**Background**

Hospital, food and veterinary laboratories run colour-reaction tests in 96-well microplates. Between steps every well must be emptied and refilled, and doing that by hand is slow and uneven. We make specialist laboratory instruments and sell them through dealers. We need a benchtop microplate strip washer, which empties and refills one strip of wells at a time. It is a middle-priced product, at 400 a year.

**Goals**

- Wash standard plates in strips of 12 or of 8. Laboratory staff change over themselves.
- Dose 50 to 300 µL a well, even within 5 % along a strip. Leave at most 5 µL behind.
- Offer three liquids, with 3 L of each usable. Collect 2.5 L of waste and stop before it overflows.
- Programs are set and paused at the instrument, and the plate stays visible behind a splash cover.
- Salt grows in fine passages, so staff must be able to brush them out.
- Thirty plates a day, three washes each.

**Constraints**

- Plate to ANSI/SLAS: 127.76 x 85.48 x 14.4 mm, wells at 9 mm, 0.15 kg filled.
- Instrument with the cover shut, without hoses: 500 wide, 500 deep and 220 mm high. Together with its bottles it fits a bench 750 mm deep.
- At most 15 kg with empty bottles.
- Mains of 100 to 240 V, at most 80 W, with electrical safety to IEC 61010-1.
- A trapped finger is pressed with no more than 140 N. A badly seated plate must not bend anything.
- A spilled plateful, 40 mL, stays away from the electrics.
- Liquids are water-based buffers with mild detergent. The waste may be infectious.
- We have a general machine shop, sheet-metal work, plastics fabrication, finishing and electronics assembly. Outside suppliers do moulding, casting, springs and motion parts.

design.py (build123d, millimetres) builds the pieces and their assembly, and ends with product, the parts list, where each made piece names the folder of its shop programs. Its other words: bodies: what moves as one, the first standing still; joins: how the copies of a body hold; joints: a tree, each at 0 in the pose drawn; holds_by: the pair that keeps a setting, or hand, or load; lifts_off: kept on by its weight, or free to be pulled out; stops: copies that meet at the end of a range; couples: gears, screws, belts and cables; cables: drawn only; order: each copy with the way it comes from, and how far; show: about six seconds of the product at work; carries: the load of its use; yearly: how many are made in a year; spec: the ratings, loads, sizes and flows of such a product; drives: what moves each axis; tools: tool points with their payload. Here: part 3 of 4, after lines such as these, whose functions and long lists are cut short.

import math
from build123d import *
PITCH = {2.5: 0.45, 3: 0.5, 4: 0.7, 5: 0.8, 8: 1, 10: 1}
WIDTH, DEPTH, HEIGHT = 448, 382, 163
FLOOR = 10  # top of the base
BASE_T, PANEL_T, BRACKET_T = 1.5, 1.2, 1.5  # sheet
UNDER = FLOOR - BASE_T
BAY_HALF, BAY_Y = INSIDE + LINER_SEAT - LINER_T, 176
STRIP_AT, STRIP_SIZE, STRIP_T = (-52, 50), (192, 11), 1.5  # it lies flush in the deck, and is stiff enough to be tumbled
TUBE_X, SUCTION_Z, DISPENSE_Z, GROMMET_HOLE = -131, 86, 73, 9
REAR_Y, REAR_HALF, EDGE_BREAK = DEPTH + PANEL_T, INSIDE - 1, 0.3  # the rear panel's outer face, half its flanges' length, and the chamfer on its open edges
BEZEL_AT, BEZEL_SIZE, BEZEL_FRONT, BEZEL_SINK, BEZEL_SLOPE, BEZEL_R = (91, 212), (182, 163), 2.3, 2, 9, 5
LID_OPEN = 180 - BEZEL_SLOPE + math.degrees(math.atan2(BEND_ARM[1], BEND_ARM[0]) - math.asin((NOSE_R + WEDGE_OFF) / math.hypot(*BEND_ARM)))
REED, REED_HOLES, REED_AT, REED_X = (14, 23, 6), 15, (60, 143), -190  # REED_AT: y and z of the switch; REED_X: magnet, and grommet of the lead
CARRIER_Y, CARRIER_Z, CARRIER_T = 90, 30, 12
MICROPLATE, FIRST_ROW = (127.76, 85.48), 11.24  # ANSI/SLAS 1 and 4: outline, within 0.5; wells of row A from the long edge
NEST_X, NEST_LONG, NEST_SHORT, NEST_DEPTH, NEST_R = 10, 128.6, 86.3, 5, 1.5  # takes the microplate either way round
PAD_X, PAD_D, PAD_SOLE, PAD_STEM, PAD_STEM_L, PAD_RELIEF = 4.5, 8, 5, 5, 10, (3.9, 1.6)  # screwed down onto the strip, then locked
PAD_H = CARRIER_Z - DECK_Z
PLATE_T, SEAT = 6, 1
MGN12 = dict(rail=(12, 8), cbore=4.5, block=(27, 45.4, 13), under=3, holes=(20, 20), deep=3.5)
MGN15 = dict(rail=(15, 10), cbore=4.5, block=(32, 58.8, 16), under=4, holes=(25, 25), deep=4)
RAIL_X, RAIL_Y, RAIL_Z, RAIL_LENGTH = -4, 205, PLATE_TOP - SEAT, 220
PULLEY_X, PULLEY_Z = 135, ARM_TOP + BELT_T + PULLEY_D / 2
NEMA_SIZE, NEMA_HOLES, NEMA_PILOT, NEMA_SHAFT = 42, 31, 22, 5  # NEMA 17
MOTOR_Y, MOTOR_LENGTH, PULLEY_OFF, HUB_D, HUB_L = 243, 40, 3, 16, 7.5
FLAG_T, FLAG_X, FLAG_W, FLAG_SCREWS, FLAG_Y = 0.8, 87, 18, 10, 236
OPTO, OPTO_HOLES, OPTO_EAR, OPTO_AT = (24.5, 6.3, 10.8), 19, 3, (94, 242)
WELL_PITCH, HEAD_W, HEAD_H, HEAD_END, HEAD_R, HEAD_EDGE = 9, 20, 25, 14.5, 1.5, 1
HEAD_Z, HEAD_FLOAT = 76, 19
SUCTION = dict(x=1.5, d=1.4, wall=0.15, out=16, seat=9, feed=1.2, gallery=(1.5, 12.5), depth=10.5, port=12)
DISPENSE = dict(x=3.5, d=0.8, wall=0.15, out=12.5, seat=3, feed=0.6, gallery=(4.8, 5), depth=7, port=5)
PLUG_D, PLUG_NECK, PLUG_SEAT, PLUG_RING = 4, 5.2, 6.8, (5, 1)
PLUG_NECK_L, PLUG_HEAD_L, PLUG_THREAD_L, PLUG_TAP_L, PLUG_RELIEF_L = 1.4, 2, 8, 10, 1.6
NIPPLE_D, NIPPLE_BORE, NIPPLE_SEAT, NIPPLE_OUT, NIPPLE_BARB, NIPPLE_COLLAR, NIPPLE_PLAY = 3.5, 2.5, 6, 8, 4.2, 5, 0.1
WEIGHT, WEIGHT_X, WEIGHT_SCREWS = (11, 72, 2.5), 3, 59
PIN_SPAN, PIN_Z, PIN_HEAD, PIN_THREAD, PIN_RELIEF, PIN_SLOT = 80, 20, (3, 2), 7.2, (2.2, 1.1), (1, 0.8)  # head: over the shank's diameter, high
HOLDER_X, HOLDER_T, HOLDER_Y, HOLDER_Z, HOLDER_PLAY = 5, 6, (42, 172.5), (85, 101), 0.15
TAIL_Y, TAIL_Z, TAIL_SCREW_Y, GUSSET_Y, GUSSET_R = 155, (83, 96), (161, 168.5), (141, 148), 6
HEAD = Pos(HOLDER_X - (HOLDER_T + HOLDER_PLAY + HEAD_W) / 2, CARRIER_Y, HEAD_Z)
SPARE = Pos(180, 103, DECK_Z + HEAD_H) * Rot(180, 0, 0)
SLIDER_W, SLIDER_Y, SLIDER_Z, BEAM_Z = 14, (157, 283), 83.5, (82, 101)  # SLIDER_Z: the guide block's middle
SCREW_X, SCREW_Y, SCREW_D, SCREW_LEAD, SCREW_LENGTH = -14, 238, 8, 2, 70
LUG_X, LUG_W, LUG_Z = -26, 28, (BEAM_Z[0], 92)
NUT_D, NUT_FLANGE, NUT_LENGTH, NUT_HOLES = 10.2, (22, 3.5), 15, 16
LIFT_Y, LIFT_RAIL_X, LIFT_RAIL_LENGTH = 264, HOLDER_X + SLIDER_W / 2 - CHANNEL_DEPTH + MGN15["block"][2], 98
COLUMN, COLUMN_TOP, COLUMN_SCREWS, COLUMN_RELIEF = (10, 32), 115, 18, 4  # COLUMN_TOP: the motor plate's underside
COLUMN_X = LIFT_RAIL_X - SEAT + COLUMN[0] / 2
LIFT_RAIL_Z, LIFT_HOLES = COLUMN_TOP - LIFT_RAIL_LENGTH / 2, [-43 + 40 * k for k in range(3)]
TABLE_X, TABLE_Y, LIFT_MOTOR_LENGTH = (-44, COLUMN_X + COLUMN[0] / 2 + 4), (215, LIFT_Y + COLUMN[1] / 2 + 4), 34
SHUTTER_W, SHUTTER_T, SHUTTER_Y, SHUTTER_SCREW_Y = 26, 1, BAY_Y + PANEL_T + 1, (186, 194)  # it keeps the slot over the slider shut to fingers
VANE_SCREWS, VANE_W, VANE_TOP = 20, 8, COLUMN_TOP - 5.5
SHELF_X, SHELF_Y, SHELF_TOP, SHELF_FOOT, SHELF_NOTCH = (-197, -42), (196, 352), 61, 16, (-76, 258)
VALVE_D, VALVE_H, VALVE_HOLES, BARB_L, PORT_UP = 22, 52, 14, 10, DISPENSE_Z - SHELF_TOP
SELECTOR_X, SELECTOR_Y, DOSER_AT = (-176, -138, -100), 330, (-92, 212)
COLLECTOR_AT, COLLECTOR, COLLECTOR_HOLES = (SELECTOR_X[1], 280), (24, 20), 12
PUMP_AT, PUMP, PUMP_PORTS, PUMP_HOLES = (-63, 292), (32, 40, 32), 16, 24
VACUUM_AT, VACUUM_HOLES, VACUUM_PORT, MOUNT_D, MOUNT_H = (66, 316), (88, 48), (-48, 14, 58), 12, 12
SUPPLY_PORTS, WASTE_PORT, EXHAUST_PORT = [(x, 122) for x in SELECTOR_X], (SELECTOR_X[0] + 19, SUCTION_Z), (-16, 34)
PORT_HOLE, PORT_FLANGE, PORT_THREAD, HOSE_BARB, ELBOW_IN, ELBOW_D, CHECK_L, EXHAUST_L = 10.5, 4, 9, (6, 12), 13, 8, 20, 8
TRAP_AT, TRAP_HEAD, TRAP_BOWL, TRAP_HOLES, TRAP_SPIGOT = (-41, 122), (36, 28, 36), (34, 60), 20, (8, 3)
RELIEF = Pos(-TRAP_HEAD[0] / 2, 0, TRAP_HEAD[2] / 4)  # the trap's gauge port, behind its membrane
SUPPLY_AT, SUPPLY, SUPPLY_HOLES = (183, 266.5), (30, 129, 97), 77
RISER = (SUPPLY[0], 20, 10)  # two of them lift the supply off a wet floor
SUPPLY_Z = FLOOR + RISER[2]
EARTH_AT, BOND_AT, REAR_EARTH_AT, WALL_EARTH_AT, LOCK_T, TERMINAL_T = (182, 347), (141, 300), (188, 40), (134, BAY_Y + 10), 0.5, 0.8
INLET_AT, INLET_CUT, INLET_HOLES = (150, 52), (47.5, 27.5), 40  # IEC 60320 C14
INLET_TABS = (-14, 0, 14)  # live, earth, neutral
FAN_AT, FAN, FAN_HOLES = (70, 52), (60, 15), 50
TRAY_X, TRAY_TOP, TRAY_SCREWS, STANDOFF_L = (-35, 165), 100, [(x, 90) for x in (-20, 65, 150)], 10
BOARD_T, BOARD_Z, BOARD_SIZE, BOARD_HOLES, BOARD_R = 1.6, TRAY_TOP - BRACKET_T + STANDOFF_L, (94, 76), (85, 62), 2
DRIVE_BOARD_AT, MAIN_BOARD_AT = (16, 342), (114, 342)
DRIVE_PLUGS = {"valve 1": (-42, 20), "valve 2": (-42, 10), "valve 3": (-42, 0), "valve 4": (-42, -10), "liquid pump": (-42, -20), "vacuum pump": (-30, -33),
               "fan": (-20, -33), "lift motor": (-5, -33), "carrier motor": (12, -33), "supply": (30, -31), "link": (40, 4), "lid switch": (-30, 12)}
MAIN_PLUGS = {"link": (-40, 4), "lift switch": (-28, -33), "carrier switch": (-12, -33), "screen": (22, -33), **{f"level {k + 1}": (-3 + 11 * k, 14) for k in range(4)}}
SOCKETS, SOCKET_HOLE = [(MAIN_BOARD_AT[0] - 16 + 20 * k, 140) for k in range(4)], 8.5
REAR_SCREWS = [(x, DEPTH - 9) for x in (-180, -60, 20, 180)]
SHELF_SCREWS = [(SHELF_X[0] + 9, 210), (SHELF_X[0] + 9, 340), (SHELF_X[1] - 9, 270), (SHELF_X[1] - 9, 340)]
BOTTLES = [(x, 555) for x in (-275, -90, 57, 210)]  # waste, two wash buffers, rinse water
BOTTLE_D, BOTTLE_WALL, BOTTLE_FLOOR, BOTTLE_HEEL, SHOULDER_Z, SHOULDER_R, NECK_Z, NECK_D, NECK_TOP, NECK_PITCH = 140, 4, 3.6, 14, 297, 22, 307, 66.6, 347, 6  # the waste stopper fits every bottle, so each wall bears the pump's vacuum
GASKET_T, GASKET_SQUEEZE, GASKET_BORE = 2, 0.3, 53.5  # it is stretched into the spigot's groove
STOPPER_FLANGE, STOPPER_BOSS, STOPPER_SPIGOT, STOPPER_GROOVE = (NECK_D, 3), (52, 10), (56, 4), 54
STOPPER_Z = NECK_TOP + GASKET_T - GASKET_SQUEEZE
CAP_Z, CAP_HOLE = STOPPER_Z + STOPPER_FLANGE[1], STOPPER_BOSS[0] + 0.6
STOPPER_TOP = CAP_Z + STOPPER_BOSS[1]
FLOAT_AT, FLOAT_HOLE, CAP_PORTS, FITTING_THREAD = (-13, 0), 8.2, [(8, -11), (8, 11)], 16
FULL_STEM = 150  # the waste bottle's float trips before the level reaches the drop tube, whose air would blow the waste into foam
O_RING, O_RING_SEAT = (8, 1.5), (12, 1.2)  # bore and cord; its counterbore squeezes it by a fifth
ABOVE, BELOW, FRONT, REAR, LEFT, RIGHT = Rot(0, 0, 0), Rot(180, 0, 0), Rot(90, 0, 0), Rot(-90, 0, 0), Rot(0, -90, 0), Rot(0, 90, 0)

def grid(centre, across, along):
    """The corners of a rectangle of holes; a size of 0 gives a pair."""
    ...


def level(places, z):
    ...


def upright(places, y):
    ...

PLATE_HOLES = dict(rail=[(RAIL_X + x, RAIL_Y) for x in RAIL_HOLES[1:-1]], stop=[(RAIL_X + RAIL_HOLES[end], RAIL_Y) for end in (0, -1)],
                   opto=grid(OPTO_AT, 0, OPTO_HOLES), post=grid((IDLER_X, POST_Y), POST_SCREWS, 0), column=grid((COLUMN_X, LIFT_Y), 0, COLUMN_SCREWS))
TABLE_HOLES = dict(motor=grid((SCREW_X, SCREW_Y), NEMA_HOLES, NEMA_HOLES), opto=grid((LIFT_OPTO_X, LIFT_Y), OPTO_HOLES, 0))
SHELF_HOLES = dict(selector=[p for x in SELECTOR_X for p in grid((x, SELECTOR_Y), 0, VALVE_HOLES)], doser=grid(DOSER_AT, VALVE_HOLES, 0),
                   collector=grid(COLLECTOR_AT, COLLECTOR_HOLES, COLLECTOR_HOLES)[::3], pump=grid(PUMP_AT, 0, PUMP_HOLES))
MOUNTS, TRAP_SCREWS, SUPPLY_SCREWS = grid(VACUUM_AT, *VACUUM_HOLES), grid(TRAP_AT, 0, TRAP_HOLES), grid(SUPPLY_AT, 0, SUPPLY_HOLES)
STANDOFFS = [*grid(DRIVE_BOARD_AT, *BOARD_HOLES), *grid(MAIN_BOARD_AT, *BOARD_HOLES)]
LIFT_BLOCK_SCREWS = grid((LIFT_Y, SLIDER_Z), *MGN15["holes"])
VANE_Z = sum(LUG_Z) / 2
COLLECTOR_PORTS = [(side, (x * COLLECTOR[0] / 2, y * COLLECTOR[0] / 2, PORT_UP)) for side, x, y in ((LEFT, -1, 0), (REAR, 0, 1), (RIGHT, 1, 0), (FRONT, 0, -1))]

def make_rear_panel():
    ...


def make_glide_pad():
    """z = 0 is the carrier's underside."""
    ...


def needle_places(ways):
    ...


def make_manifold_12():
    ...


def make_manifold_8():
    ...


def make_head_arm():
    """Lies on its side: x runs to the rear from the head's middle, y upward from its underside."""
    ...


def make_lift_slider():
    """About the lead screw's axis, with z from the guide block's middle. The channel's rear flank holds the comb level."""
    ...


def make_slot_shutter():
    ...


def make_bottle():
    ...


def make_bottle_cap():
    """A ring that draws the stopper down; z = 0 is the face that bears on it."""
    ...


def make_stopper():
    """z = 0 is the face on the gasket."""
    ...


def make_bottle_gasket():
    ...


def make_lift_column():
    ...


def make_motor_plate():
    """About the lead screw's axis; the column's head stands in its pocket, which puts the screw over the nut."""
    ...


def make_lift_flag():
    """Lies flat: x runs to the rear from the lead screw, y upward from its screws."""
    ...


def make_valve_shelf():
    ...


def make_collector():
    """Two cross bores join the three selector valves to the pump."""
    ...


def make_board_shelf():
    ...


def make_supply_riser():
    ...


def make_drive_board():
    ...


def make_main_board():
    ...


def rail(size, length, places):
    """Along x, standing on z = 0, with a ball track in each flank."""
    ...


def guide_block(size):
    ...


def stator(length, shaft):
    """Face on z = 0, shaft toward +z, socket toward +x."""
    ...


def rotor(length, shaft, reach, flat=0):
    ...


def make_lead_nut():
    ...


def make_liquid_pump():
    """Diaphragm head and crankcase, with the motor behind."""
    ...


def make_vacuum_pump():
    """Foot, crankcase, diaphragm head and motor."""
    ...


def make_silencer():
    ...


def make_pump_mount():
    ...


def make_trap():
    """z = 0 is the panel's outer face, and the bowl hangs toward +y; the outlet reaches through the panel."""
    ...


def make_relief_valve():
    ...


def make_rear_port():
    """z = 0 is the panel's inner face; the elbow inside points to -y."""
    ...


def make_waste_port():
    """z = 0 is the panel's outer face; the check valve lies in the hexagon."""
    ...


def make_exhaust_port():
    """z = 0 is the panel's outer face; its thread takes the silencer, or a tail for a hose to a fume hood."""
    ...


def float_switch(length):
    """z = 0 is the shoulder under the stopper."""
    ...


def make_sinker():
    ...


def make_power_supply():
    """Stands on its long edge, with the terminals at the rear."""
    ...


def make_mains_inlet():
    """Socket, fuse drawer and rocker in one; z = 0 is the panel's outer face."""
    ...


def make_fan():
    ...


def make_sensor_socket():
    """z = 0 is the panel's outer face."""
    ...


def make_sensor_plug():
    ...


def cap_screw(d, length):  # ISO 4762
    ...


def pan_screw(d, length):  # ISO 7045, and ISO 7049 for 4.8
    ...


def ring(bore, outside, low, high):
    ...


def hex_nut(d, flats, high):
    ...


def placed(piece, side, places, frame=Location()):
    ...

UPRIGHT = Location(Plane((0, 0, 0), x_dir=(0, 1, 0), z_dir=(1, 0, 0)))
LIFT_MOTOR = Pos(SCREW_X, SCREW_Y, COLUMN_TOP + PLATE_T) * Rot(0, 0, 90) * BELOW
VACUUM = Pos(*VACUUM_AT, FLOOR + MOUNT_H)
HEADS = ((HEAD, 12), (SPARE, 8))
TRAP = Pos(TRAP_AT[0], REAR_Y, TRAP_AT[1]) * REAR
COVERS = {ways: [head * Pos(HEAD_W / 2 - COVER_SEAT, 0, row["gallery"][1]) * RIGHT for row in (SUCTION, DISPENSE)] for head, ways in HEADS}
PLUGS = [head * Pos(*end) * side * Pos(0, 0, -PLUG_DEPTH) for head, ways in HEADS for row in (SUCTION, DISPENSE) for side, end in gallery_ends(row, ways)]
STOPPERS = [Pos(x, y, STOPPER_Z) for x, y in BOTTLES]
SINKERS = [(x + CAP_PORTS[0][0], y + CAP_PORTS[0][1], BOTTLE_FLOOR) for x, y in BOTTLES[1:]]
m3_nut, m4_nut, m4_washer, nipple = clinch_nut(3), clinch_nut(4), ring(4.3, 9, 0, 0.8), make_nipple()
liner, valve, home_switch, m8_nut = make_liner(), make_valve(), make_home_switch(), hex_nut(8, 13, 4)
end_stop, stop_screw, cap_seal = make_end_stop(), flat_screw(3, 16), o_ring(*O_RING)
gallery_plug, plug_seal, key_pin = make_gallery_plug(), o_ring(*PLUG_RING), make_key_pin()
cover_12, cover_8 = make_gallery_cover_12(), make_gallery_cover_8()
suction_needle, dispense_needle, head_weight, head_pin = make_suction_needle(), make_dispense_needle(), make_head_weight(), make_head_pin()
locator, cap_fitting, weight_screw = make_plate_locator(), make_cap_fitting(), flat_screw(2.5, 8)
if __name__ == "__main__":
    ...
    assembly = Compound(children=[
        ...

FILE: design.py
        Pos(PAD_X, STRIP_AT[1], CARRIER_Z) * make_glide_pad(),  # Glide pad-1
        Pos(PAD_X, STRIP_AT[1], CARRIER_Z) * BELOW * hex_nut(5, 8, 2.5),  # Pad nut-1
        Pos(COLUMN_X, LIFT_Y, RAIL_Z) * make_lift_column(),  # Lift column-1
        Pos(LIFT_RAIL_X, LIFT_Y, LIFT_RAIL_Z) * LEFT * rail(MGN15, LIFT_RAIL_LENGTH, LIFT_HOLES),  # Lift rail-1
        Pos(LIFT_RAIL_X, LIFT_Y, SLIDER_Z) * LEFT * guide_block(MGN15),  # Lift block-1
        *placed(cap_screw(3, 12), LEFT, [(LIFT_RAIL_X - MGN15["rail"][1] + MGN15["cbore"], LIFT_Y, LIFT_RAIL_Z + z) for z in LIFT_HOLES[1:]]),  # Lift rail screw
        Pos(SCREW_X, SCREW_Y, COLUMN_TOP) * make_motor_plate(),  # Motor plate-1
        *placed(cap_screw(4, 12), ABOVE, level(PLATE_HOLES["column"], COLUMN_TOP + PLATE_T)),  # Column screw
        LIFT_MOTOR * stator(LIFT_MOTOR_LENGTH, SCREW_D),  # Lift motor-1
        LIFT_MOTOR * rotor(LIFT_MOTOR_LENGTH, SCREW_D, SCREW_LENGTH),  # Lead screw-1
        *placed(cap_screw(3, 10), BELOW, level(TABLE_HOLES["motor"], COLUMN_TOP)),  # Lift motor screw
        Pos(SCREW_X, SCREW_Y, SLIDER_Z) * make_lift_slider(),  # Lift slider-1
        *placed(cap_screw(3, 16), LEFT, [(HOLDER_X - SLIDER_W / 2, y, z) for y, z in LIFT_BLOCK_SCREWS]),  # Slider screw
        Pos(HOLDER_X, SHUTTER_Y, BEAM_Z[1]) * make_slot_shutter(),  # Slot shutter-1
        *placed(pan_screw(3, 6), ABOVE, [(HOLDER_X, y, BEAM_Z[1] + SHUTTER_T) for y in SHUTTER_SCREW_Y]),  # Shutter screw
        Pos(SCREW_X, SCREW_Y, LUG_Z[0]) * make_lead_nut(),  # Lead nut-1
        *placed(pan_screw(3, 12), BELOW, level(grid((SCREW_X, SCREW_Y), NUT_HOLES, 0), LUG_Z[0] - NUT_FLANGE[1])),  # Nut screw
        Pos(LUG_X - FLAG_T, SCREW_Y, VANE_Z) * UPRIGHT * make_lift_flag(),  # Lift flag-1
        *placed(pan_screw(3, 6), LEFT, [(LUG_X - FLAG_T, SCREW_Y + way * VANE_SCREWS / 2, VANE_Z) for way in (-1, 1)]),  # Lift flag screw
        Pos(HOLDER_X - HOLDER_T / 2, CARRIER_Y, HOLDER_Z[0]) * UPRIGHT * make_head_arm(),  # Head arm-1
        *placed(pan_screw(3, 12), ABOVE, [(HOLDER_X, y, BEAM_Z[1]) for y in TAIL_SCREW_Y]),  # Head arm screw
        HEAD * make_manifold_12(),  # Manifold 12-1
        SPARE * make_manifold_8(),  # Manifold 8-1
        *[place * cover_12 for place in COVERS[12]],  # Gallery cover 12
        *[place * cover_8 for place in COVERS[8]],  # Gallery cover 8
        *[place * gallery_plug for place in PLUGS],  # Gallery plug
        *[place * Pos(0, 0, PLUG_NECK_L / 2) * plug_seal for place in PLUGS],  # Plug seal
        *[head * Pos(SUCTION["x"], y, -SUCTION["out"]) * suction_needle for head, ways in HEADS for y in needle_places(ways)],  # Suction needle
        *[head * Pos(DISPENSE["x"], y, -DISPENSE["out"]) * dispense_needle for head, ways in HEADS for y in needle_places(ways)],  # Dispense needle
        *[head * Pos(-HEAD_W / 2, 0, row["port"]) * LEFT * nipple for head, _ in HEADS for row in (SUCTION, DISPENSE)],  # Nipple
        *[head * Pos(WEIGHT_X, 0, HEAD_H - WEIGHT[2]) * head_weight for head, _ in HEADS],  # Head weight
        *[head * Pos(*p, HEAD_H) * weight_screw for head, _ in HEADS for p in grid((WEIGHT_X, 0), 0, WEIGHT_SCREWS)],  # Weight screw
        *[head * Pos(HEAD_W / 2, PIN_SPAN / 2, PIN_Z) * RIGHT * head_pin for head, _ in HEADS],  # Head pin
        *[head * Pos(HEAD_W / 2, -PIN_SPAN / 2, PIN_Z) * RIGHT * key_pin for head, _ in HEADS],  # Key pin
        Pos(0, 0, FLOOR) * make_valve_shelf(),  # Valve shelf-1
        *placed(m4_nut, ABOVE, level(SHELF_SCREWS, FLOOR + BRACKET_T)),  # Shelf nut

        *placed(pan_screw(4, 6), BELOW, level(SHELF_SCREWS, UNDER)),  # Shelf screw
        *placed(valve, ABOVE, [(x, SELECTOR_Y, SHELF_TOP) for x in SELECTOR_X]),  # Valve
        Pos(*DOSER_AT, SHELF_TOP) * Rot(0, 0, 90) * valve,  # Valve-4
        *placed(cap_screw(3, 6), BELOW, level(SHELF_HOLES["selector"] + SHELF_HOLES["doser"], SHELF_TOP - BRACKET_T)),  # Valve screw
        Pos(*COLLECTOR_AT, SHELF_TOP) * make_collector(),  # Collector-1
        *[Pos(*COLLECTOR_AT, SHELF_TOP) * Pos(*at) * side * nipple for side, at in COLLECTOR_PORTS],  # Nipple
        *placed(cap_screw(3, 8), BELOW, level(SHELF_HOLES["collector"], SHELF_TOP - BRACKET_T)),  # Collector screw
        Pos(*PUMP_AT, SHELF_TOP) * make_liquid_pump(),  # Liquid pump-1
        *placed(cap_screw(3, 6), BELOW, level(SHELF_HOLES["pump"], SHELF_TOP - BRACKET_T)),  # Pump screw
        *placed(make_pump_mount(), ABOVE, level(MOUNTS, FLOOR)),  # Pump mount
        VACUUM * make_vacuum_pump(),  # Vacuum pump-1
        *placed(pan_screw(4, 6), ABOVE, level(MOUNTS, FLOOR + MOUNT_H + 2)),  # Mount screw
        *placed(pan_screw(4, 6), BELOW, level(MOUNTS, UNDER)),  # Mount screw
        *placed(make_supply_riser(), ABOVE, level(SUPPLY_SCREWS, FLOOR + RISER[2] / 2)),  # Supply riser
        Pos(*SUPPLY_AT, SUPPLY_Z) * make_power_supply(),  # Power supply-1
        *placed(pan_screw(3, 16), BELOW, level(SUPPLY_SCREWS, UNDER)),  # Supply screw
        Pos(0, DEPTH, FLOOR) * make_rear_panel(),  # Rear panel-1
        *placed(m4_nut, ABOVE, level(REAR_SCREWS, FLOOR + PANEL_T)),  # Rear nut
        *placed(pan_screw(4, 6), BELOW, level(REAR_SCREWS, UNDER)),  # Rear screw
        *placed(make_rear_port(), FRONT, upright(SUPPLY_PORTS, DEPTH)),  # Rear port
        *placed(make_waste_port(), REAR, upright([WASTE_PORT], REAR_Y)),  # Waste port
        *placed(make_exhaust_port(), REAR, upright([EXHAUST_PORT], REAR_Y)),  # Exhaust port
        *placed(hex_nut(10, 16, 5), REAR, upright(SUPPLY_PORTS, REAR_Y)),  # Port nut
        *placed(hex_nut(10, 16, 5), FRONT, upright([WASTE_PORT, EXHAUST_PORT], DEPTH)),  # Port nut
        *placed(make_silencer(), REAR, upright([EXHAUST_PORT], REAR_Y + EXHAUST_L)),  # Silencer
        TRAP * make_trap(),  # Trap-1
        TRAP * RELIEF * LEFT * make_relief_valve(),  # Relief valve-1
        *placed(pan_screw(3, 6), FRONT, upright(TRAP_SCREWS, DEPTH)),  # Trap screw
        *placed(make_sensor_socket(), REAR, upright(SOCKETS, REAR_Y)),  # Sensor socket
        *placed(m8_nut, FRONT, upright(SOCKETS, DEPTH)),  # Socket nut
        *placed(make_sensor_plug(), REAR, upright(SOCKETS, REAR_Y + 3)),  # Sensor plug
        *placed(make_mains_inlet(), REAR, upright([INLET_AT], REAR_Y)),  # Mains inlet
        *placed(m3_nut, FRONT, upright(grid(INLET_AT, 0, INLET_HOLES), DEPTH)),  # Inlet nut
        *placed(pan_screw(3, 6), REAR, upright(grid(INLET_AT, 0, INLET_HOLES), REAR_Y + 2.5)),  # Inlet screw
        *placed(make_fan(), REAR, upright([FAN_AT], DEPTH)),  # Fan
        *placed(pan_screw(4.8, 9.5), REAR, upright(grid(FAN_AT, FAN_HOLES, FAN_HOLES), REAR_Y)),  # Fan screw
        Pos(0, DEPTH, TRAY_TOP) * make_board_shelf(),  # Board shelf-1
        *placed(m4_nut, FRONT, upright(TRAY_SCREWS, DEPTH - BRACKET_T)),  # Tray nut
        *placed(pan_screw(4, 6), REAR, upright(TRAY_SCREWS, REAR_Y)),  # Tray screw
        *placed(ring(3, 4.2, 0, STANDOFF_L), ABOVE, level(STANDOFFS, TRAY_TOP - BRACKET_T)),  # Standoff
        Pos(*DRIVE_BOARD_AT, BOARD_Z) * make_drive_board(),  # Drive board-1
        Pos(*MAIN_BOARD_AT, BOARD_Z) * make_main_board(),  # Main board-1
        *placed(pan_screw(3, 6), ABOVE, level(STANDOFFS, BOARD_Z + BOARD_T)),  # Board screw
        *placed(make_bottle(), ABOVE, level(BOTTLES, 0)),  # Bottle
        *placed(make_bottle_gasket(), ABOVE, level(BOTTLES, STOPPER_Z - GASKET_T)),  # Bottle gasket
        *placed(make_stopper(), ABOVE, level(BOTTLES, STOPPER_Z)),  # Stopper
        *placed(make_bottle_cap(), ABOVE, level(BOTTLES, CAP_Z)),  # Bottle cap
        *[stopper * Pos(*p, STOPPER_TOP - STOPPER_Z) * cap_fitting for stopper in STOPPERS for p in CAP_PORTS],  # Cap fitting
        *[stopper * Pos(*p, STOPPER_TOP - STOPPER_Z - O_RING_SEAT[1] / 2) * cap_seal for stopper in STOPPERS for p in CAP_PORTS],  # Fitting seal
        *[stopper * Pos(*FLOAT_AT, O_RING_SEAT[1] / 2 - STOPPER_SPIGOT[1]) * cap_seal for stopper in STOPPERS],  # Float seal
        STOPPERS[0] * Pos(*FLOAT_AT, -STOPPER_SPIGOT[1]) * float_switch(FULL_STEM),  # Full switch-1
        *placed(float_switch(315), Pos(*FLOAT_AT, -STOPPER_SPIGOT[1]), level(BOTTLES[1:], STOPPER_Z)),  # Empty switch
        *placed(m8_nut, Pos(*FLOAT_AT, 0), level(BOTTLES, STOPPER_TOP)),  # Float nut
        *placed(make_sinker(), ABOVE, SINKERS),  # Sinker
    ])


def copies(name, first, last=None):
    """copies("Pin", 3) is Pin-1 to Pin-3; copies("Pin", 3, 4) is Pin-3 and Pin-4."""
    return [f"{name}-{k}" for k in (range(first, last + 1) if last else range(1, first + 1))]


def made(name, material, finish, **more):
    return {name: {"folder": name.lower().replace(" ", "_"), "material": material, "finish": finish, **more}}


def bought(name, what, finish, material, grams, *threads):
    return {name: {"bought": what, "finish": finish, "material": material, "grams": grams, **({"threads": list(threads)} if threads else {})}}


def thread(d, start, end, male=False, pitch=None):
    return {"male": male, "d": d, "pitch": pitch or PITCH[d], "from": list(start), "to": list(end)}


def tapped(d, places, start, end):
    return [thread(d, (*p, start), (*p, end)) for p in places]


def put(names, way=None, travel=30, **more):
    return {"put": [names] if isinstance(names, str) else names, **({"from": list(way), "travel": travel} if way else {}), **more}


def group(name, *steps):
    return {"group": name, "steps": list(steps)}


def cable(d, finish, steps, on_head=0):
    return {"d": d, "finish": finish, "through": [["head" if k < on_head else "frame", [round(v, 1) for v in p], [round(v, 3) for v in way]] for k, (p, way) in enumerate(steps)]}


def run(d, finish, *corners, on_head=0):
    """A wire or tube along straight legs; a corner's fourth number is its bend's radius."""
    points = [Vector(*p[:3]) for p in corners]
    ways = [(b - a).normalized() for a, b in zip(points, points[1:])]
    steps = [(points[0], ways[0])]
    for given, corner, before, after in zip(corners[1:], points[1:], ways, ways[1:]):
        radius, half = given[3] if len(given) > 3 else 3.2 * d, math.radians(before.get_angle(after)) / 2
        reach = radius * math.tan(half)
        for step in ((corner - before * reach, before), (corner + after * reach, after)):
            if min((step[0] - steps[-1][0]).length, (step[0] - points[-1]).length) > d / 2:
                steps.append(step)
    return cable(d, finish, [*steps, (points[-1], ways[-1])], on_head)


def drape(d, finish, *places):
    """A tube or lead that rises from a bottle and hangs in a free curve to the rear panel."""
    (start, *free, end), up, inward = [Vector(*p) for p in places], Vector(0, 0, 1), Vector(0, -1, 0)
    points = [start + up * 1.6 * d, *free, end - inward * 1.6 * d]
    ways = [(b - a).normalized() + (c - b).normalized() for a, b, c in zip(points, points[1:], points[2:])]
    ways = [Vector(w.X, w.Y, w.Z * (p.Z > 2 * d)).normalized() for p, w in zip(free, ways)]  # level where it lies on the bench
    return cable(d, finish, list(zip([start, *points, end], [up, up, *ways, inward, inward])))


def nipple_mouth(row):
    return list((HEAD * Pos(1 - HEAD_W / 2 - NIPPLE_OUT, 0, row["port"])).position)


def needle_tip(row):
    return list((HEAD * Pos(row["x"], needle_places(12)[0], 1 - row["out"])).position)


def plug(board, name, above=0):
    at, places = (DRIVE_BOARD_AT, DRIVE_PLUGS) if board == "drive" else (MAIN_BOARD_AT, MAIN_PLUGS)
    return at[0] + places[name][0], at[1] + places[name][1], above or BOARD_Z + BOARD_T


UP, DOWN, FORE, AFT, PORT, STARBOARD = (0, 0, 1), (0, 0, -1), (0, -1, 0), (0, 1, 0), (-1, 0, 0), (1, 0, 0)
LID_UP, LID_BACK = (tuple(round(v, 4) for v in way.rotate(Axis.X, -LID_OPEN)) for way in (Vector(0, 0, 1), Vector(0, 1, 0)))
LID_DOWN, LID_FORE = (tuple(-v for v in way) for way in (LID_UP, LID_BACK))
WHITE, SILICONE, ALUMINIUM = "#f1f0ec paint", "#e6e6df plastic", "aluminium 6061-T6"
CARRIER_STEPPER, LIFT_STEPPER = "stepper motor NEMA 17, 1.8 deg, 0.4 N m, 1.2 A", "stepper motor NEMA 17, 1.8 deg, 0.25 N m, 1 A, with integral lead screw Tr8x2"
HINGE = "loose-pin butt hinge 50 x 50, black zinc"
REED_SET = "reed switch 23 x 14 x 6, normally open, with leads and glue-on magnet"
MOTOR_THREADS = tapped(3, grid((0, 0), NEMA_HOLES, NEMA_HOLES), 0, -5.5)
PORT_SHANK = thread(10, (0, 0, 0), (0, 0, -PORT_THREAD), True)
# The screws of motors, rails, stops, belt clamp, idler, pumps and pump mounts have a locking patch, which their names leave out
STANDARD = {
    "ISO7045 M2.5x6": ["Locator screw"], "ISO7045 M2.5x14": ["Carrier screw"], "ISO7045 M3x5": ["Carrier flag screw"],
    "ISO7045 M3x6": ["Lift flag screw", "Shutter screw", "Trap screw", "Inlet screw", "Board screw"],
    "ISO7045 M3x8": ["Deck screw", "Switch screw"], "ISO7045 M3x12": ["Nut screw", "Head arm screw", "Reed screw"], "ISO7045 M3x16": ["Supply screw"],
    "ISO7045 M4x6": ["Wall screw", "Shelf screw", "Mount screw", "Rear screw", "Tray screw"],
    "ISO7045 M4x8": ["Foot screw", "Ear screw", "Pull screw", "Plate screw"], "ISO7045 M4x10": ["Cheek screw"], "TAPPING 4.8x9.5": ["Fan screw"],
    "ISO4762 M3x6": ["Carrier motor screw", "Valve screw", "Pump screw"], "ISO4762 M3x8": ["Carrier rail screw", "Arm screw", "Clamp screw", "Collector screw"], "ISO4762 M3x10": ["Lift motor screw"],
    "ISO4762 M3x12": ["Lift rail screw"], "ISO4762 M3x16": ["Slider screw"], "ISO4762 M4x8": ["Bracket screw"], "ISO4762 M4x12": ["Column screw"], "ISO4762 M5x20": ["Idler screw"],
    "ISO10642 M2.5x8": ["Weight screw"], "ISO10642 M3x16": ["Stop screw"], "ISO10642 M3x20": ["Lift stop screw"], "ISO10642 M4x12": ["Post screw"], "ISO10642 M4x14": ["Hinge screw", "Lid screw"], "ISO4026 M3x6": ["Set screw"],
    "ISO7089 M4": ["Lid washer", "Bracket washer"], "ISO7089 M5": ["Idler washer"], "ISO4032 M4": ["Earth nut"], "DIN1587 M4": ["Cap nut"], "ISO4035 M5": ["Pad nut"],
    "ISO4035 M8x1": ["Socket nut", "Float nut"], "ISO4035 M10x1": ["Port nut"], "STUD M4x12": ["Earth stud"], "STANDOFF M3x10": ["Standoff"],
    "CLINCH M3": ["Inlet nut"], "CLINCH M4": ["Foot nut", "Wall nut", "Hinge nut", "Shelf nut", "Rear nut", "Tray nut"],
    "INSERT M3x6": ["Deck insert", "Reed insert"], "INSERT M4x8": ["Cheek insert", "Ear insert"], "ORING 8x1.5": ["Fitting seal", "Float seal"], "ORING 5x1": ["Plug seal"],
}
# Fasteners in the bay and on lid, lead nut, valves, ports and bottles are stainless; nuts that clinch into stainless sheet are of the hardened kind.
GRADES = {
    **{name: {"material": "stainless steel 304", "finish": "stainless steel"} for name in (
        "Reed screw", "Locator screw", "Weight screw", "Head arm screw", "Nut screw", "Carrier screw", "Pad nut", "Pull screw", "Lid screw", "Lid washer", "Cap nut", "Valve screw", "Pump screw", "Collector screw", "Float nut", "Port nut")},
    "Shelf nut": {"material": "stainless steel 420", "finish": "stainless steel"}, **{name: {"material": "rubber EPDM"} for size, names in STANDARD.items() if size.startswith("ORING") for name in names},
}
PIECES = {
    **made("Base", "steel DC01", "#d8d8d4 paint"), **made("Bay wall", "steel DC01", WHITE), **made("Rear panel", "steel DC01", WHITE),
    **made("Left cheek", "ABS", WHITE), **made("Right cheek", "ABS", WHITE), **made("Liner", "ABS", WHITE), **made("Top panel", "ABS", WHITE), **made("Screen wedge", "ABS", WHITE),
    **made("Deck", "PVC", "#35363c plastic"), **made("Glide strip", "stainless steel 304", "stainless steel"),
    **made("Lid", "acrylic", "#0040ff clear plastic"), **made("Lid pull", "aluminium 6063-T6", "aluminium"),
    **made("Drive plate", ALUMINIUM, "aluminium"), **made("Motor bracket", "steel DC01", "zinc steel"), **made("Idler post", ALUMINIUM, "aluminium"),
    **made("Carrier arm", ALUMINIUM, "aluminium"), **made("Belt clamp", ALUMINIUM, "aluminium"), **made("Carrier flag", "stainless steel 304", "stainless steel"),
    **made("End stop", ALUMINIUM, "aluminium"),
    **made("Carrier", "acetal (POM)", "#f6f2e9 plastic"), **made("Plate locator", "stainless steel 304", "stainless steel"),
    **made("Glide pad", "acetal (POM)", "#f6f2e9 plastic", threads=[thread(PAD_STEM, (0, 0, PAD_SOLE + PAD_RELIEF[1] - PAD_H), (0, 0, PAD_STEM_L), male=True)]),
    **made("Lift column", ALUMINIUM, "aluminium"), **made("Motor plate", ALUMINIUM, "aluminium"), **made("Lift slider", ALUMINIUM, "black anodised aluminium"),
    **made("Lift flag", "stainless steel 304", "stainless steel"), **made("Head arm", ALUMINIUM, "aluminium"), **made("Slot shutter", "steel DC01", "black paint"),
    **made("Manifold 12", "acrylic", "#f4f4f2 plastic"), **made("Manifold 8", "acrylic", "#f4f4f2 plastic"),
    **made("Gallery cover 12", "acrylic", "#f4f4f2 plastic"), **made("Gallery cover 8", "acrylic", "#f4f4f2 plastic"),
    **made("Gallery plug", "acetal (POM)", "#f4f4f2 plastic", threads=[thread(PLUG_D, (0, 0, -PLUG_RELIEF_L), (0, 0, -PLUG_THREAD_L), male=True)]),
    **made("Suction needle", "stainless steel 316", "stainless steel"), **made("Dispense needle", "stainless steel 316", "stainless steel"),
    **made("Nipple", "stainless steel 316", "stainless steel"), **made("Head weight", "stainless steel 304", "stainless steel"),
    **made("Head pin", "stainless steel 303", "stainless steel", threads=[thread(3, (0, 0, -PIN_RELIEF[1]), (0, 0, -PIN_THREAD), male=True)]),
    **made("Key pin", "stainless steel 303", "stainless steel", threads=[thread(3, (0, 0, -PIN_RELIEF[1]), (0, 0, -PIN_THREAD), male=True)]),
    **made("Supply riser", "aluminium 6063-T6", "aluminium"),
    **made("Valve shelf", "stainless steel 304", "stainless steel"), **made("Board shelf", "steel DC01", "zinc steel"), **made("Collector", "acrylic", "#f4f4f2 plastic"),
    **made("Drive board", "FR4", "green plastic"), **made("Main board", "FR4", "green plastic"),
    **made("Bottle", "HDPE", "#d9d8cc plastic"), **made("Bottle cap", "PP", "#dcd9cd plastic"),
    **made("Stopper", "PP", "#e6e4da plastic"), **made("Bottle gasket", "silicone", "white rubber"),
    **{name: {"bought": size, **GRADES.get(name, {})} for size, names in STANDARD.items() for name in names},
    **bought("Foot", "screw-on rubber foot 22 x 8.5 with moulded-in steel washer", "black rubber", "rubber", 3),
    **bought("Grommet", "rubber grommet for 9 mm hole, bore 6", "white rubber", "rubber", 0.3),
    **bought("Toothed washer", "toothed lock washer DIN 6798 A, M4", "zinc steel", "spring steel", 0.2),
    **bought("Earth terminal", "crimp ring terminal M4", "brass", "brass", 1),
    **bought("Touch screen", "6.5 inch serial touch display with cover glass, 5 V 2.5 W", "#0c0d14 plastic", "glass", 280),
    **bought("Lid switch", REED_SET, "white plastic", "PBT-GF30", 4), **bought("Lid magnet", REED_SET, "white plastic", "PBT-GF30", 6),
    **bought("Fixed leaf", HINGE, "black paint", "zinc", 36), **bought("Lid leaf", HINGE, "black paint", "zinc", 36), **bought("Hinge pin", HINGE, "blackened steel", "steel", 8),
    **bought("Carrier rail", "linear ball guide MGN12H, rail 220", "steel", "stainless steel 420", 143),
    **bought("Carrier block", "linear ball guide MGN12H, rail 220", "steel", "stainless steel 420", 54, *tapped(3, grid((0, 0), *MGN12["holes"]), MGN12["block"][2], MGN12["block"][2] - MGN12["deep"])),
    **bought("Lift rail", "linear ball guide MGN15H, rail 98", "steel", "stainless steel 420", 104),
    **bought("Lift block", "linear ball guide MGN15H, rail 98", "steel", "stainless steel 420", 92, *tapped(3, grid((0, 0), *MGN15["holes"]), MGN15["block"][2], MGN15["block"][2] - MGN15["deep"])),
    **bought("Carrier motor", CARRIER_STEPPER, "blackened steel", "steel", 220, *MOTOR_THREADS), **bought("Carrier rotor", CARRIER_STEPPER, "steel", "steel", 60),
    **bought("Lift motor", LIFT_STEPPER, "blackened steel", "steel", 170, *MOTOR_THREADS),
    **bought("Lead screw", LIFT_STEPPER, "stainless steel", "stainless steel 304", 70, thread(SCREW_D, (0, 0, 4), (0, 0, SCREW_LENGTH), True, SCREW_LEAD)),
    **bought("Lead nut", "acetal flange nut Tr8x2", "black plastic", "acetal (POM)", 3, thread(SCREW_D, (0, 0, -NUT_FLANGE[1]), (0, 0, NUT_LENGTH - NUT_FLANGE[1]), False, SCREW_LEAD)),
    **bought("Pulley", "timing pulley GT2, 20 teeth, bore 5", "aluminium", "aluminium", 6, thread(3, (0, HUB_D / 2, HUB_L / 2), (0, NEMA_SHAFT / 2, HUB_L / 2))),
    **bought("Idler hub", "idler pulley GT2 on ball bearings, bore 5", "stainless steel", "stainless steel 420", 3), **bought("Idler wheel", "idler pulley GT2 on ball bearings, bore 5", "aluminium", "aluminium", 4),
    **bought("Belt", "closed timing belt GT2, 560 x 6", "black rubber", "rubber", 5),
    **bought("Home switch", "slotted optical switch with leads, 5 V", "black plastic", "PC", 2),
    **bought("Valve", "isolating solenoid valve, 2/2 normally closed, 24 V 2.8 W, orifice 1.6, with M3 inserts", "black plastic", "PPS-GF40", 65, *tapped(3, grid((0, 0), 0, VALVE_HOLES), 0, 6)),
    **bought("Liquid pump", "diaphragm liquid pump 24 V 6 W, 0.6 L/min, 1 bar, with M3 inserts", "grey plastic", "PP", 130, *tapped(3, grid((0, 0), 0, PUMP_HOLES), 0, 6)),
    **bought("Vacuum pump", "diaphragm vacuum pump 24 V 20 W, 15 L/min, 0.5 bar of vacuum", "grey plastic", "aluminium", 480),
    **bought("Silencer", "porous plastic silencer M5", "white plastic", "HDPE", 2, thread(5, (0, 0, 0), (0, 0, -5), True)),
    **bought("Pump mount", "rubber bobbin mount 12 x 12, M4 both ends", "black rubber", "rubber", 4, *tapped(4, [(0, 0)], 0, MOUNT_H / 2 - 0.5), *tapped(4, [(0, 0)], MOUNT_H, MOUNT_H / 2 + 0.5)),
    **bought("Trap", "liquid trap with screw-off 40 mL bowl, water-blocking 0.2 micron membrane filter, gauge port and M3 inserts", "clear", "PP", 45, *tapped(3, grid((0, 0), 0, TRAP_HOLES), 0, 6),
             thread(5, RELIEF.position, RELIEF.position + Vector(8, 0, 0))),
    **bought("Relief valve", "vacuum relief valve M5, opens at 0.2 bar, 20 L/min", "brass", "brass", 10, thread(5, (0, 0, 0), (0, 0, -5), True)),
    **bought("Rear port", "barbed bulkhead elbow M10x1, tube 5 to 3", "white plastic", "PP", 2.5, PORT_SHANK),
    **bought("Waste port", "barbed bulkhead union M10x1 with duckbill check valve, tube 3 to 5", "white plastic", "PP", 4, PORT_SHANK),
    **bought("Exhaust port", "bulkhead union M10x1, tube 3 to M5", "white plastic", "PP", 2, PORT_SHANK, thread(5, (0, 0, EXHAUST_L), (0, 0, 0))),
    **bought("Cap fitting", "double hose tail M8x1 for tube 5", "white plastic", "PP", 1.5, thread(8, (0, 0, 0), (0, 0, -FITTING_THREAD), True)),
    **bought("Full switch", f"reed float switch M8x1, stem {FULL_STEM}", "white plastic", "PP", 12, thread(8, (0, 0, 24), (0, 0, 2), True)),
    **bought("Empty switch", "reed float switch M8x1, stem 315", "white plastic", "PP", 22, thread(8, (0, 0, 24), (0, 0, 2), True)),
    **bought("Sinker", "weighted inlet filter for tube 5", "white plastic", "PP", 12),
    **bought("Power supply", "enclosed power supply 100-240 V to 24 V 4.5 A, 108 W", "aluminium", "aluminium", 340, *tapped(3, grid((0, 0), 0, SUPPLY_HOLES), 0, 5.5)),
    **bought("Mains inlet", "IEC C14 mains inlet with two-pole switch and fuse T2A, 250 V", "black plastic", "PA6 V0", 28),
    **bought("Fan", "fan 60 x 15, 24 V 2 W", "black plastic", "PBT-GF30", 35),
    **bought("Sensor socket", "keyed panel socket M8, 3 poles", "steel", "brass", 5, thread(8, (0, 0, 0), (0, 0, -8), True), thread(8, (0, 0, 2), (0, 0, 8), True)),
    **bought("Sensor plug", "keyed cable plug M8, 3 poles", "black plastic", "PA6", 5, thread(8, (0, 0, 0), (0, 0, 5))),
}


def head_pieces(k):
    """The first head is the 12-way one, the second the 8-way."""
    ways, first = ((12, 1), (8, 13))[k]
    pair, four = (2 * k + 1, 2 * k + 2), (4 * k + 1, 4 * k + 4)
    return dict(block=f"Manifold {ways}-1", suction=copies("Suction needle", first, first + ways - 1), dispense=copies("Dispense needle", first, first + ways - 1),
                nipples=copies("Nipple", *pair), weight=f"Head weight-{k + 1}", screws=copies("Weight screw", *pair), pins=[f"Head pin-{k + 1}", f"Key pin-{k + 1}"],
                covers=copies(f"Gallery cover {ways}", 2), plugs=copies("Gallery plug", *four), seals=copies("Plug seal", *four))


def head_steps(k, up, down):
    head, outward = head_pieces(k), (FORE, AFT) if up == UP else (AFT, FORE)
    plugs = [step for plug, seal, (out, inward) in zip(head["plugs"], head["seals"], (outward, outward[::-1]) * 2)
             for step in (group(f"sealed {plug}", put(plug), put(seal, inward)), put(f"@sealed {plug}", out))]
    return [put(head["block"]), put(head["suction"], down), put(head["dispense"], down), put(head["covers"], STARBOARD), put(head["nipples"], PORT), *plugs,
            put(head["weight"], up), put(head["screws"], up), put(head["pins"], STARBOARD)]


def bottle_steps(k):
    """The first is the waste bottle."""
    switch, pair = f"Empty switch-{k - 1}" if k > 1 else "Full switch-1", (2 * k - 1, 2 * k)
    return [put(f"Bottle-{k}", UP), *([put(f"Sinker-{k - 1}", UP, 380)] if k > 1 else []),
            group(f"stopper {k}", put(f"Stopper-{k}"), put(f"Bottle gasket-{k}", DOWN), put(copies("Fitting seal", *pair), UP), put(copies("Cap fitting", *pair), UP, 40),
                  put(f"Float seal-{k}", DOWN), put(switch, DOWN, 40), put(f"Float nut-{k}", UP)),
            put(f"@stopper {k}", UP, 340), put(f"Bottle cap-{k}", UP, 70, lead=NECK_PITCH, at=[*BOTTLES[k - 1], 0])]


def flat(lists):
    return [name for item in lists for name in ([item] if isinstance(item, str) else item)]


ORDER = [
    put("Base-1"), put(copies("Foot nut", 4), UP), put(["Earth stud-1", "Earth stud-4"], DOWN), put(copies("Foot", 4), DOWN), put(copies("Foot screw", 4), DOWN),
    put(["Toothed washer-1", "Toothed washer-4"], UP), put(["Earth terminal-1", "Earth terminal-4"], UP), put("Earth terminal-5", UP), put(["Earth nut-1", "Earth nut-4"], UP),
    group("drives",
          put("Drive plate-1"), put("Carrier rail-1", UP), put(copies("Carrier rail screw", 7), UP), put("Carrier block-1", STARBOARD, 80), put(copies("End stop", 2), UP), put(copies("Stop screw", 2), UP),
          put("Home switch-1", UP), put(copies("Switch screw", 2), UP), put("Idler post-1", UP), put(copies("Post screw", 2), DOWN), put("Carrier arm-1", UP), put(copies("Arm screw", 4), UP),
          group("carrier motor", put("Motor bracket-1"), put(["Carrier motor-1", "Carrier rotor-1"], AFT, 40), put(copies("Carrier motor screw", 4), FORE), put("Pulley-1", FORE), put("Set screw-1", UP)),
          put("@carrier motor", UP, 60), put(copies("Bracket washer", 2), UP), put(copies("Bracket screw", 2), UP),
          put("Idler washer-1", FORE), put(["Idler hub-1", "Idler wheel-1"], FORE), put("Idler screw-1", FORE), put("Belt-1", in_place="wound"),  # it is slipped over both wheels with the bracket slack
          put("Belt clamp-1", path=[[0, 0, 5], [0, -22, 0], [0, 0, 30]]), put(copies("Clamp screw", 2), UP), put("Carrier flag-1", UP), put(copies("Carrier flag screw", 2), UP),
          group("column", put("Lift column-1"), put("Lift rail-1", PORT), put(copies("Lift rail screw", 2), PORT), put("Lift block-1", UP, 80), put("End stop-3", PORT), put("Lift stop screw-1", PORT),
                group("slider", put("Lift slider-1"), put("Lead nut-1", DOWN), put(copies("Nut screw", 2), DOWN)), put("@slider", PORT, 40), put(copies("Slider screw", 4), PORT),
                put("Lift flag-1", PORT), put(copies("Lift flag screw", 2), PORT), put("Slot shutter-1", UP), put(copies("Shutter screw", 2), UP),
                group("lift motor", put("Motor plate-1"), put(["Lift motor-1", "Lead screw-1"], UP, 80), put(copies("Lift motor screw", 4), DOWN), put("Home switch-2", DOWN), put(copies("Switch screw", 3, 4), DOWN)),
                put("@lift motor", UP, 80), put(copies("Column screw", 2), UP)),
          put("@column", UP, 60), put(copies("Post screw", 3, 4), DOWN)),
    put("@drives", UP, 60), put(copies("Plate screw", 4), DOWN),
    group("wall", put("Bay wall-1"), put(copies("Wall nut", 4), UP), put(copies("Hinge nut", 4), DOWN), put(copies("Grommet", 3), FORE),
          put("Earth stud-3", DOWN), put("Toothed washer-3", UP), put("Earth terminal-3", UP), put("Earth nut-3", UP)),
    put("@wall", FORE, 90), put(copies("Wall screw", 4), DOWN),
    group("deck", put("Deck-1"), put(copies("Deck insert", 6), DOWN), put("Glide strip-1", UP)), put("@deck", path=[[0, 0, 4], [0, -BAY_Y - 10, 0]]), put(copies("Deck screw", 6), DOWN),
    group("carrier", put("Carrier-1"), group("pad", put("Glide pad-1"), put("Pad nut-1", UP)), put("@pad", DOWN),
          put(copies("Plate locator", 2), UP), put(copies("Locator screw", 2), UP)),
    put("@carrier", UP), put("Plate locator-3", UP), put(copies("Carrier screw", 2), UP),
    group("valves", put("Valve shelf-1"), put(copies("Shelf nut", 4), UP, 20), put(copies("Valve", 4), UP), put(copies("Valve screw", 8), DOWN),
          group("collector", put("Collector-1"), *(put(f"Nipple-{k}", way) for k, way in zip(range(5, 9), (PORT, AFT, STARBOARD, FORE)))), put("@collector", UP), put(copies("Collector screw", 2), DOWN),
          put("Liquid pump-1", UP), put(copies("Pump screw", 2), DOWN)),
    put("@valves", AFT, 200), put(copies("Shelf screw", 4), DOWN),
    group("vacuum", put("Vacuum pump-1"), put(copies("Pump mount", 4), DOWN), put(copies("Mount screw", 4), UP, 15)),
    put("@vacuum", UP, 150), put(copies("Mount screw", 5, 8), DOWN), put(copies("Supply riser", 2), UP), put("Power supply-1", UP, 160), put(copies("Supply screw", 2), DOWN),
    group("rear", put("Rear panel-1"), put(copies("Rear nut", 4), UP), put(copies("Inlet nut", 2), FORE), put("Earth stud-2", AFT), put("Toothed washer-2", FORE), put("Earth terminal-2", FORE), put("Earth nut-2", FORE),
          put(copies("Rear port", 3), FORE), put(copies("Port nut", 3), AFT), put(["Waste port-1", "Exhaust port-1"], AFT), put(copies("Port nut", 4, 5), FORE), put("Silencer-1", AFT),
          group("trap", put("Trap-1"), put("Relief valve-1", PORT)), put("@trap", AFT), put(copies("Trap screw", 2), FORE),
          put(copies("Sensor socket", 4), AFT), put(copies("Socket nut", 4), FORE), put("Mains inlet-1", AFT, 40), put(copies("Inlet screw", 2), AFT), put("Fan-1", FORE), put(copies("Fan screw", 4), AFT),
          group("boards", put("Board shelf-1"), put(copies("Tray nut", 3), FORE), put(copies("Standoff", 8), DOWN), put(["Drive board-1", "Main board-1"], UP), put(copies("Board screw", 8), UP)),
          put("@boards", FORE, 40), put(copies("Tray screw", 3), AFT)),
    put("@rear", AFT, 110), put(copies("Rear screw", 4), DOWN),
    group("hood", put("Top panel-1"), put("Screen wedge-1", UP), put("Left cheek-1", PORT), put("Right cheek-1", STARBOARD), put("Liner-1", STARBOARD), put("Liner-2", PORT),
          put(copies("Cheek insert", 6), DOWN), put(copies("Ear insert", 4), AFT), put(copies("Reed insert", 2), STARBOARD), put("Touch screen-1", (0, -round(math.sin(math.radians(BEZEL_SLOPE)), 4), round(math.cos(math.radians(BEZEL_SLOPE)), 4)))),
    put("@hood", UP, 170), put(copies("Cheek screw", 6), DOWN), put(copies("Ear screw", 4), AFT),
    put("Lid switch-1", STARBOARD), put(copies("Reed screw", 2), STARBOARD),
    put(copies("Fixed leaf", 2), UP), put(copies("Hinge screw", 4), UP),
    group("lid", put("Lid-1"), put("Lid pull-1", LID_FORE), put(copies("Pull screw", 2), LID_BACK), put(copies("Lid leaf", 2), LID_UP), put(copies("Lid screw", 4), LID_UP),
          put(copies("Lid washer", 4), LID_DOWN), put(copies("Cap nut", 4), LID_DOWN), put("Lid magnet-1", LID_DOWN)),
    put("@lid", UP), put("Hinge pin-1", PORT, 55), put("Hinge pin-2", STARBOARD, 55),
    put("Head arm-1", FORE, 40), put(copies("Head arm screw", 2), UP),
    group("head", *head_steps(0, UP, DOWN)), put("@head", UP, 40), group("spare head", *head_steps(1, DOWN, UP)), put("@spare head", UP, 150),
    *(step for k in range(1, 5) for step in bottle_steps(k)), put(copies("Sensor plug", 4), AFT),
]
JOINS = [
    *([name, sheet, "press"] for sheet, names in (
        ("Base-1", [*copies("Foot nut", 4), "Earth stud-1", "Earth stud-4"]), ("Bay wall-1", [*copies("Wall nut", 4), *copies("Hinge nut", 4), "Earth stud-3"]),
        ("Rear panel-1", [*copies("Rear nut", 4), *copies("Inlet nut", 2), "Earth stud-2"]),
        ("Valve shelf-1", copies("Shelf nut", 4)), ("Board shelf-1", copies("Tray nut", 3) + copies("Standoff", 8)), ("Deck-1", copies("Deck insert", 6)), ("Liner-1", copies("Reed insert", 2)),
        ("Left cheek-1", copies("Cheek insert", 3) + copies("Ear insert", 2)), ("Right cheek-1", copies("Cheek insert", 4, 6) + copies("Ear insert", 3, 4))) for name in names),
    *([a, b, "glue"] for a, b in (("Liner-1", "Left cheek-1"), ("Liner-2", "Right cheek-1"), ("Top panel-1", "Left cheek-1"), ("Top panel-1", "Right cheek-1"),
                                  ("Screen wedge-1", "Top panel-1"), ("Touch screen-1", "Screen wedge-1"), ("Glide strip-1", "Deck-1"), ("Lid magnet-1", "Lid-1"))),
    *([name, head["block"], "glue"] for head in map(head_pieces, (0, 1)) for name in flat(head[key] for key in ("covers", "suction", "dispense", "nipples"))),
    *([name, "Collector-1", "glue"] for name in copies("Nipple", 5, 8)),
    ["Manifold 8-1", "Deck-1", "rests"], *([f"Sinker-{k}", f"Bottle-{k + 1}", "rests"] for k in (1, 2, 3)),
]
FIRST_STRIP = HEAD.position.X + (SUCTION["x"] + DISPENSE["x"]) / 2 - NEST_X - (NEST_SHORT - MICROPLATE[1]) / 2 - FIRST_ROW  # each pair of needles over the middle of its well
OVER_PLATE, IN_WELLS, IN_TROUGH = 0, -19, -25  # the lift's working heights; the carrier crosses with the lift at home, so the needles clear a plate that lies on screw heads
CARRIER_SPEED, LIFT_SPEED, LIFT_STALL, ARM_LOAD, VACUUM_BAR = 100, 30, 71, 140, 0.5  # the vacuum is all that the pump can draw; the relief valve lets air in at 0.2 bar
LEAD, TUBE, HOSE = 2.5, 6, 8  # outside diameters: two-core lead, tube 3 x 6, tube 5 x 8
TERMINAL = {name: (SUPPLY_AT[0] - 3, SUPPLY_AT[1] + SUPPLY[1] / 2 - 7, SUPPLY_Z + z) for name, z in (("live", 10), ("neutral", 22), ("earth", 34), ("minus", 56), ("plus", 70))}
TAB = {name: (INLET_AT[0] + x, REAR_Y - 31, INLET_AT[1]) for name, x in zip(("live", "earth", "neutral"), INLET_TABS)}
VALVES, VALVE_TOP = [*((x, SELECTOR_Y) for x in SELECTOR_X), DOSER_AT], SHELF_TOP + VALVE_H
NIPPLE_X, FITTING_Z, STEM_Z = HEAD.position.X - HEAD_W / 2 - 1, STOPPER_TOP + 4, STOPPER_Z - STOPPER_SPIGOT[1] + 24
FITTING = [[(x + dx, y + dy, FITTING_Z) for dx, dy in CAP_PORTS] for x, y in BOTTLES]
STEM = [(x + FLOAT_AT[0], y, STEM_Z) for x, y in BOTTLES]
PORT_TAIL = [*upright(SUPPLY_PORTS, DEPTH + PORT_THREAD), *upright([WASTE_PORT], REAR_Y + CHECK_L), *upright([TRAP_AT], REAR_Y + TRAP_HEAD[2])]
PLUG_TAIL, PORT_ROOT, ELBOW_Y = upright(SOCKETS, REAR_Y + 31), REAR_Y - PORT_THREAD, REAR_Y - ELBOW_IN
PUMP_IN, PUMP_OUT = (tuple((VACUUM * Pos(VACUUM_PORT[0] + BARB_L, way * VACUUM_PORT[1], VACUUM_PORT[2])).position) for way in (-1, 1))
EARTH_Z = FLOOR + LOCK_T + 2.2  # the barrel of a terminal on the base

# Mains, 100 to 240 V, 80 VA: inlet with fuse and two-pole switch, brown and blue wires to the supply; the switch cuts all drives.
# Earth: to the supply, and to a stud in the base that holds nothing else. From a second stud two wires bond rear panel and bay wall. Each wire has its ring terminal, and the paint is masked round each stud.
# 24 V, 4.5 A, from the supply by the red and black wires to the drive board, behind a 4 A fuse:
#   carrier motor 1.2 A and lift motor 0.3 A, each set by the trimmer of its A4988 driver, by four-core leads; the low current limits a pinch under the head arm to 71 N;
#   both drivers are fed through a relay that the lid switch holds in while the lid is shut; the main board reads the switch through the ribbon, and pauses the program;
#   vacuum pump 0.85 A, liquid pump 0.25 A and four valves of 0.12 A, each on a transistor with a flywheel diode, by two-core leads; fan 0.08 A, always on.
# 5 V, 1 A, from the drive board's converter through the ribbon to the main board:
#   touch screen 0.5 A on the serial port; two home switches by three-core leads; four float switches through the rear sockets.
# Liquid: sinker, dip tube, cap, rear port, selector valve, collector, pump, dispense valve, lower nipple, thin needles. A supply bottle's second fitting is open: it is the vent.
# Waste: thick needles, upper nipple, waste port with its check valve, and a drop tube that leads it onto the left bottle's wall, away from the air outlet.
# Its air goes on through the trap on the rear panel, past the relief valve, through the vacuum pump, and out of the housing by exhaust port and silencer.
# Leads are tied into looms and tubes have ties on their barbs; each is drawn by itself and without ties
CABLES = [
    run(2, "brown plastic", TAB["live"], (136, 324, 52), (136, 324, 30), TERMINAL["live"]),
    run(2, "blue plastic", TAB["neutral"], (164, 340, 52), (164, 324, 42), TERMINAL["neutral"]),
    run(2, "green plastic", TAB["earth"], (150, 334, 52), (150, 334, EARTH_Z), (150, EARTH_AT[1], EARTH_Z), (EARTH_AT[0] - 16, EARTH_AT[1], EARTH_Z)),
    run(2, "green plastic", (BOND_AT[0], BOND_AT[1] + 16, EARTH_Z + TERMINAL_T), (BOND_AT[0], 344, EARTH_Z + TERMINAL_T), (BOND_AT[0], 344, 74), (REAR_EARTH_AT[0], DEPTH - 2.7, 74),
        (REAR_EARTH_AT[0], DEPTH - 2.7, REAR_EARTH_AT[1] + 16)),
    run(2, "green plastic", (BOND_AT[0] + 16, BOND_AT[1], EARTH_Z), (164, BOND_AT[1], EARTH_Z), (164, WALL_EARTH_AT[1], EARTH_Z + PANEL_T), (WALL_EARTH_AT[0] + 16, WALL_EARTH_AT[1], EARTH_Z + PANEL_T)),
    run(2, "green plastic", TAB["earth"], (150, 324, 52), TERMINAL["earth"]),
    run(2, "red plastic", TERMINAL["plus"], (160, 324, 90), (160, 292, 90), (160, 292, 136), (48, 311, 136), (48, 311, plug("drive", "supply")[2])),
    run(2, "black plastic", TERMINAL["minus"], (154, 324, 76), (154, 288, 76), (154, 288, 141), (44, 311, 141), (44, 311, plug("drive", "supply")[2])),
    run(3.5, "grey plastic", plug("drive", "carrier motor"), plug("drive", "carrier motor", 128), (60, 290, 128), (PULLEY_X, 278, 128), (PULLEY_X, 278, PULLEY_Z + 27)),
    run(3.5, "grey plastic", plug("drive", "lift motor"), plug("drive", "lift motor", 150), (SCREW_X, 288, 150), (SCREW_X, SCREW_Y + 27, 150)),
    *(run(LEAD, "black plastic", plug("drive", f"valve {k + 1}"), plug("drive", f"valve {k + 1}", 146 - 5 * k), (*at, 146 - 5 * k), (*at, VALVE_TOP)) for k, at in enumerate(VALVES)),
    run(LEAD, "black plastic", plug("drive", "liquid pump"), plug("drive", "liquid pump", 127), (PUMP_AT[0], 340, 127), (PUMP_AT[0], 340, 91)),
    run(LEAD, "black plastic", plug("drive", "vacuum pump"), plug("drive", "vacuum pump", 126), (-14, 289, 126), (-14, 289, 94), (108, 289, 94), (108, 289, 49), (108, 298.5, 49)),
    run(LEAD, "black plastic", plug("drive", "fan"), plug("drive", "fan", 124), (-4, 293, 124), (-4, 293, 94), (52, 372, 94), (52, 372, FAN_AT[1] + FAN[0] / 2)),
    run(1.2, "grey plastic", plug("drive", "link"), plug("drive", "link", 128), plug("main", "link", 128), plug("main", "link")),
    run(LEAD, "grey plastic", plug("drive", "lid switch"), plug("drive", "lid switch", 151), (REED_X, 230, 151), (REED_X, 186, REED_AT[1]), (REED[2] / 2 - BAY_HALF, REED_AT[0] + REED[1] / 2, REED_AT[1])),
    run(LEAD, "grey plastic", plug("main", "lift switch"), plug("main", "lift switch", 145), (-22, 290, 145), (-22, 290, COLUMN_TOP - 6), (-22, LIFT_Y + OPTO[1] / 2, COLUMN_TOP - 6)),
    run(LEAD, "grey plastic", plug("main", "carrier switch"), plug("main", "carrier switch", 123), (OPTO_AT[0], 270, 123), (OPTO_AT[0], 270, 24.5), (OPTO_AT[0], OPTO_AT[1] + 6, 24.5)),
    run(3, "grey plastic", plug("main", "screen"), plug("main", "screen", 149), (194, 309, 149), (194, 340, 149), (120, 340, 149), (120, 340, 169.4)),  # slack to lift the hood and unplug it
    *(run(2, "black plastic", (x, REAR_Y - 14, z), (x, 356, z), plug("main", f"level {k + 1}", 122), plug("main", f"level {k + 1}")) for k, (x, z) in enumerate(SOCKETS)),
    *(run(TUBE, SILICONE, (x, ELBOW_Y, z - ELBOW_D / 2), (x, ELBOW_Y, DISPENSE_Z), (x, SELECTOR_Y + VALVE_D / 2, DISPENSE_Z)) for x, z in SUPPLY_PORTS),
    run(TUBE, SILICONE, (SELECTOR_X[1], SELECTOR_Y - VALVE_D / 2, DISPENSE_Z), (SELECTOR_X[1], COLLECTOR_AT[1] + 13, DISPENSE_Z)),
    *(run(TUBE, SILICONE, (x, SELECTOR_Y - VALVE_D / 2, DISPENSE_Z), (x, COLLECTOR_AT[1], DISPENSE_Z), (COLLECTOR_AT[0] + way * 13, COLLECTOR_AT[1], DISPENSE_Z)) for x, way in zip(SELECTOR_X[::2], (-1, 1))),
    run(TUBE, SILICONE, *level([(COLLECTOR_AT[0], COLLECTOR_AT[1] - 13), (COLLECTOR_AT[0], 238), (PUMP_AT[0] - PUMP_PORTS / 2, 238), (PUMP_AT[0] - PUMP_PORTS / 2, PUMP_AT[1] - PUMP[1] / 2)], DISPENSE_Z)),
    run(TUBE, SILICONE, *level([(PUMP_AT[0] + PUMP_PORTS / 2, PUMP_AT[1] - PUMP[1] / 2), (PUMP_AT[0] + PUMP_PORTS / 2, DOSER_AT[1]), (DOSER_AT[0] + VALVE_D / 2, DOSER_AT[1])], DISPENSE_Z)),
    run(TUBE, SILICONE, (NIPPLE_X, CARRIER_Y, HEAD_Z + DISPENSE["port"]), (-46, CARRIER_Y, HEAD_Z + DISPENSE["port"], 70), (TUBE_X, 66, DISPENSE_Z, 38), (TUBE_X, DOSER_AT[1], DISPENSE_Z),
        (DOSER_AT[0] - VALVE_D / 2, DOSER_AT[1], DISPENSE_Z), on_head=2),
    run(TUBE, SILICONE, (NIPPLE_X, CARRIER_Y, HEAD_Z + SUCTION["port"]), (-46, CARRIER_Y, HEAD_Z + SUCTION["port"], 70), (TUBE_X, 62, SUCTION_Z, 38), (TUBE_X, 205, SUCTION_Z, 40),
        (WASTE_PORT[0], 250, WASTE_PORT[1], 40), (WASTE_PORT[0], PORT_ROOT, WASTE_PORT[1]), on_head=2),
    run(TUBE, SILICONE, (TRAP_AT[0], REAR_Y - TRAP_SPIGOT[1], TRAP_AT[1]), (TRAP_AT[0], PUMP_IN[1], TRAP_AT[1]), (TRAP_AT[0], *PUMP_IN[1:]), PUMP_IN),
    run(TUBE, SILICONE, PUMP_OUT, (EXHAUST_PORT[0], *PUMP_OUT[1:]), (EXHAUST_PORT[0], PUMP_OUT[1], EXHAUST_PORT[1]), (EXHAUST_PORT[0], PORT_ROOT, EXHAUST_PORT[1])),
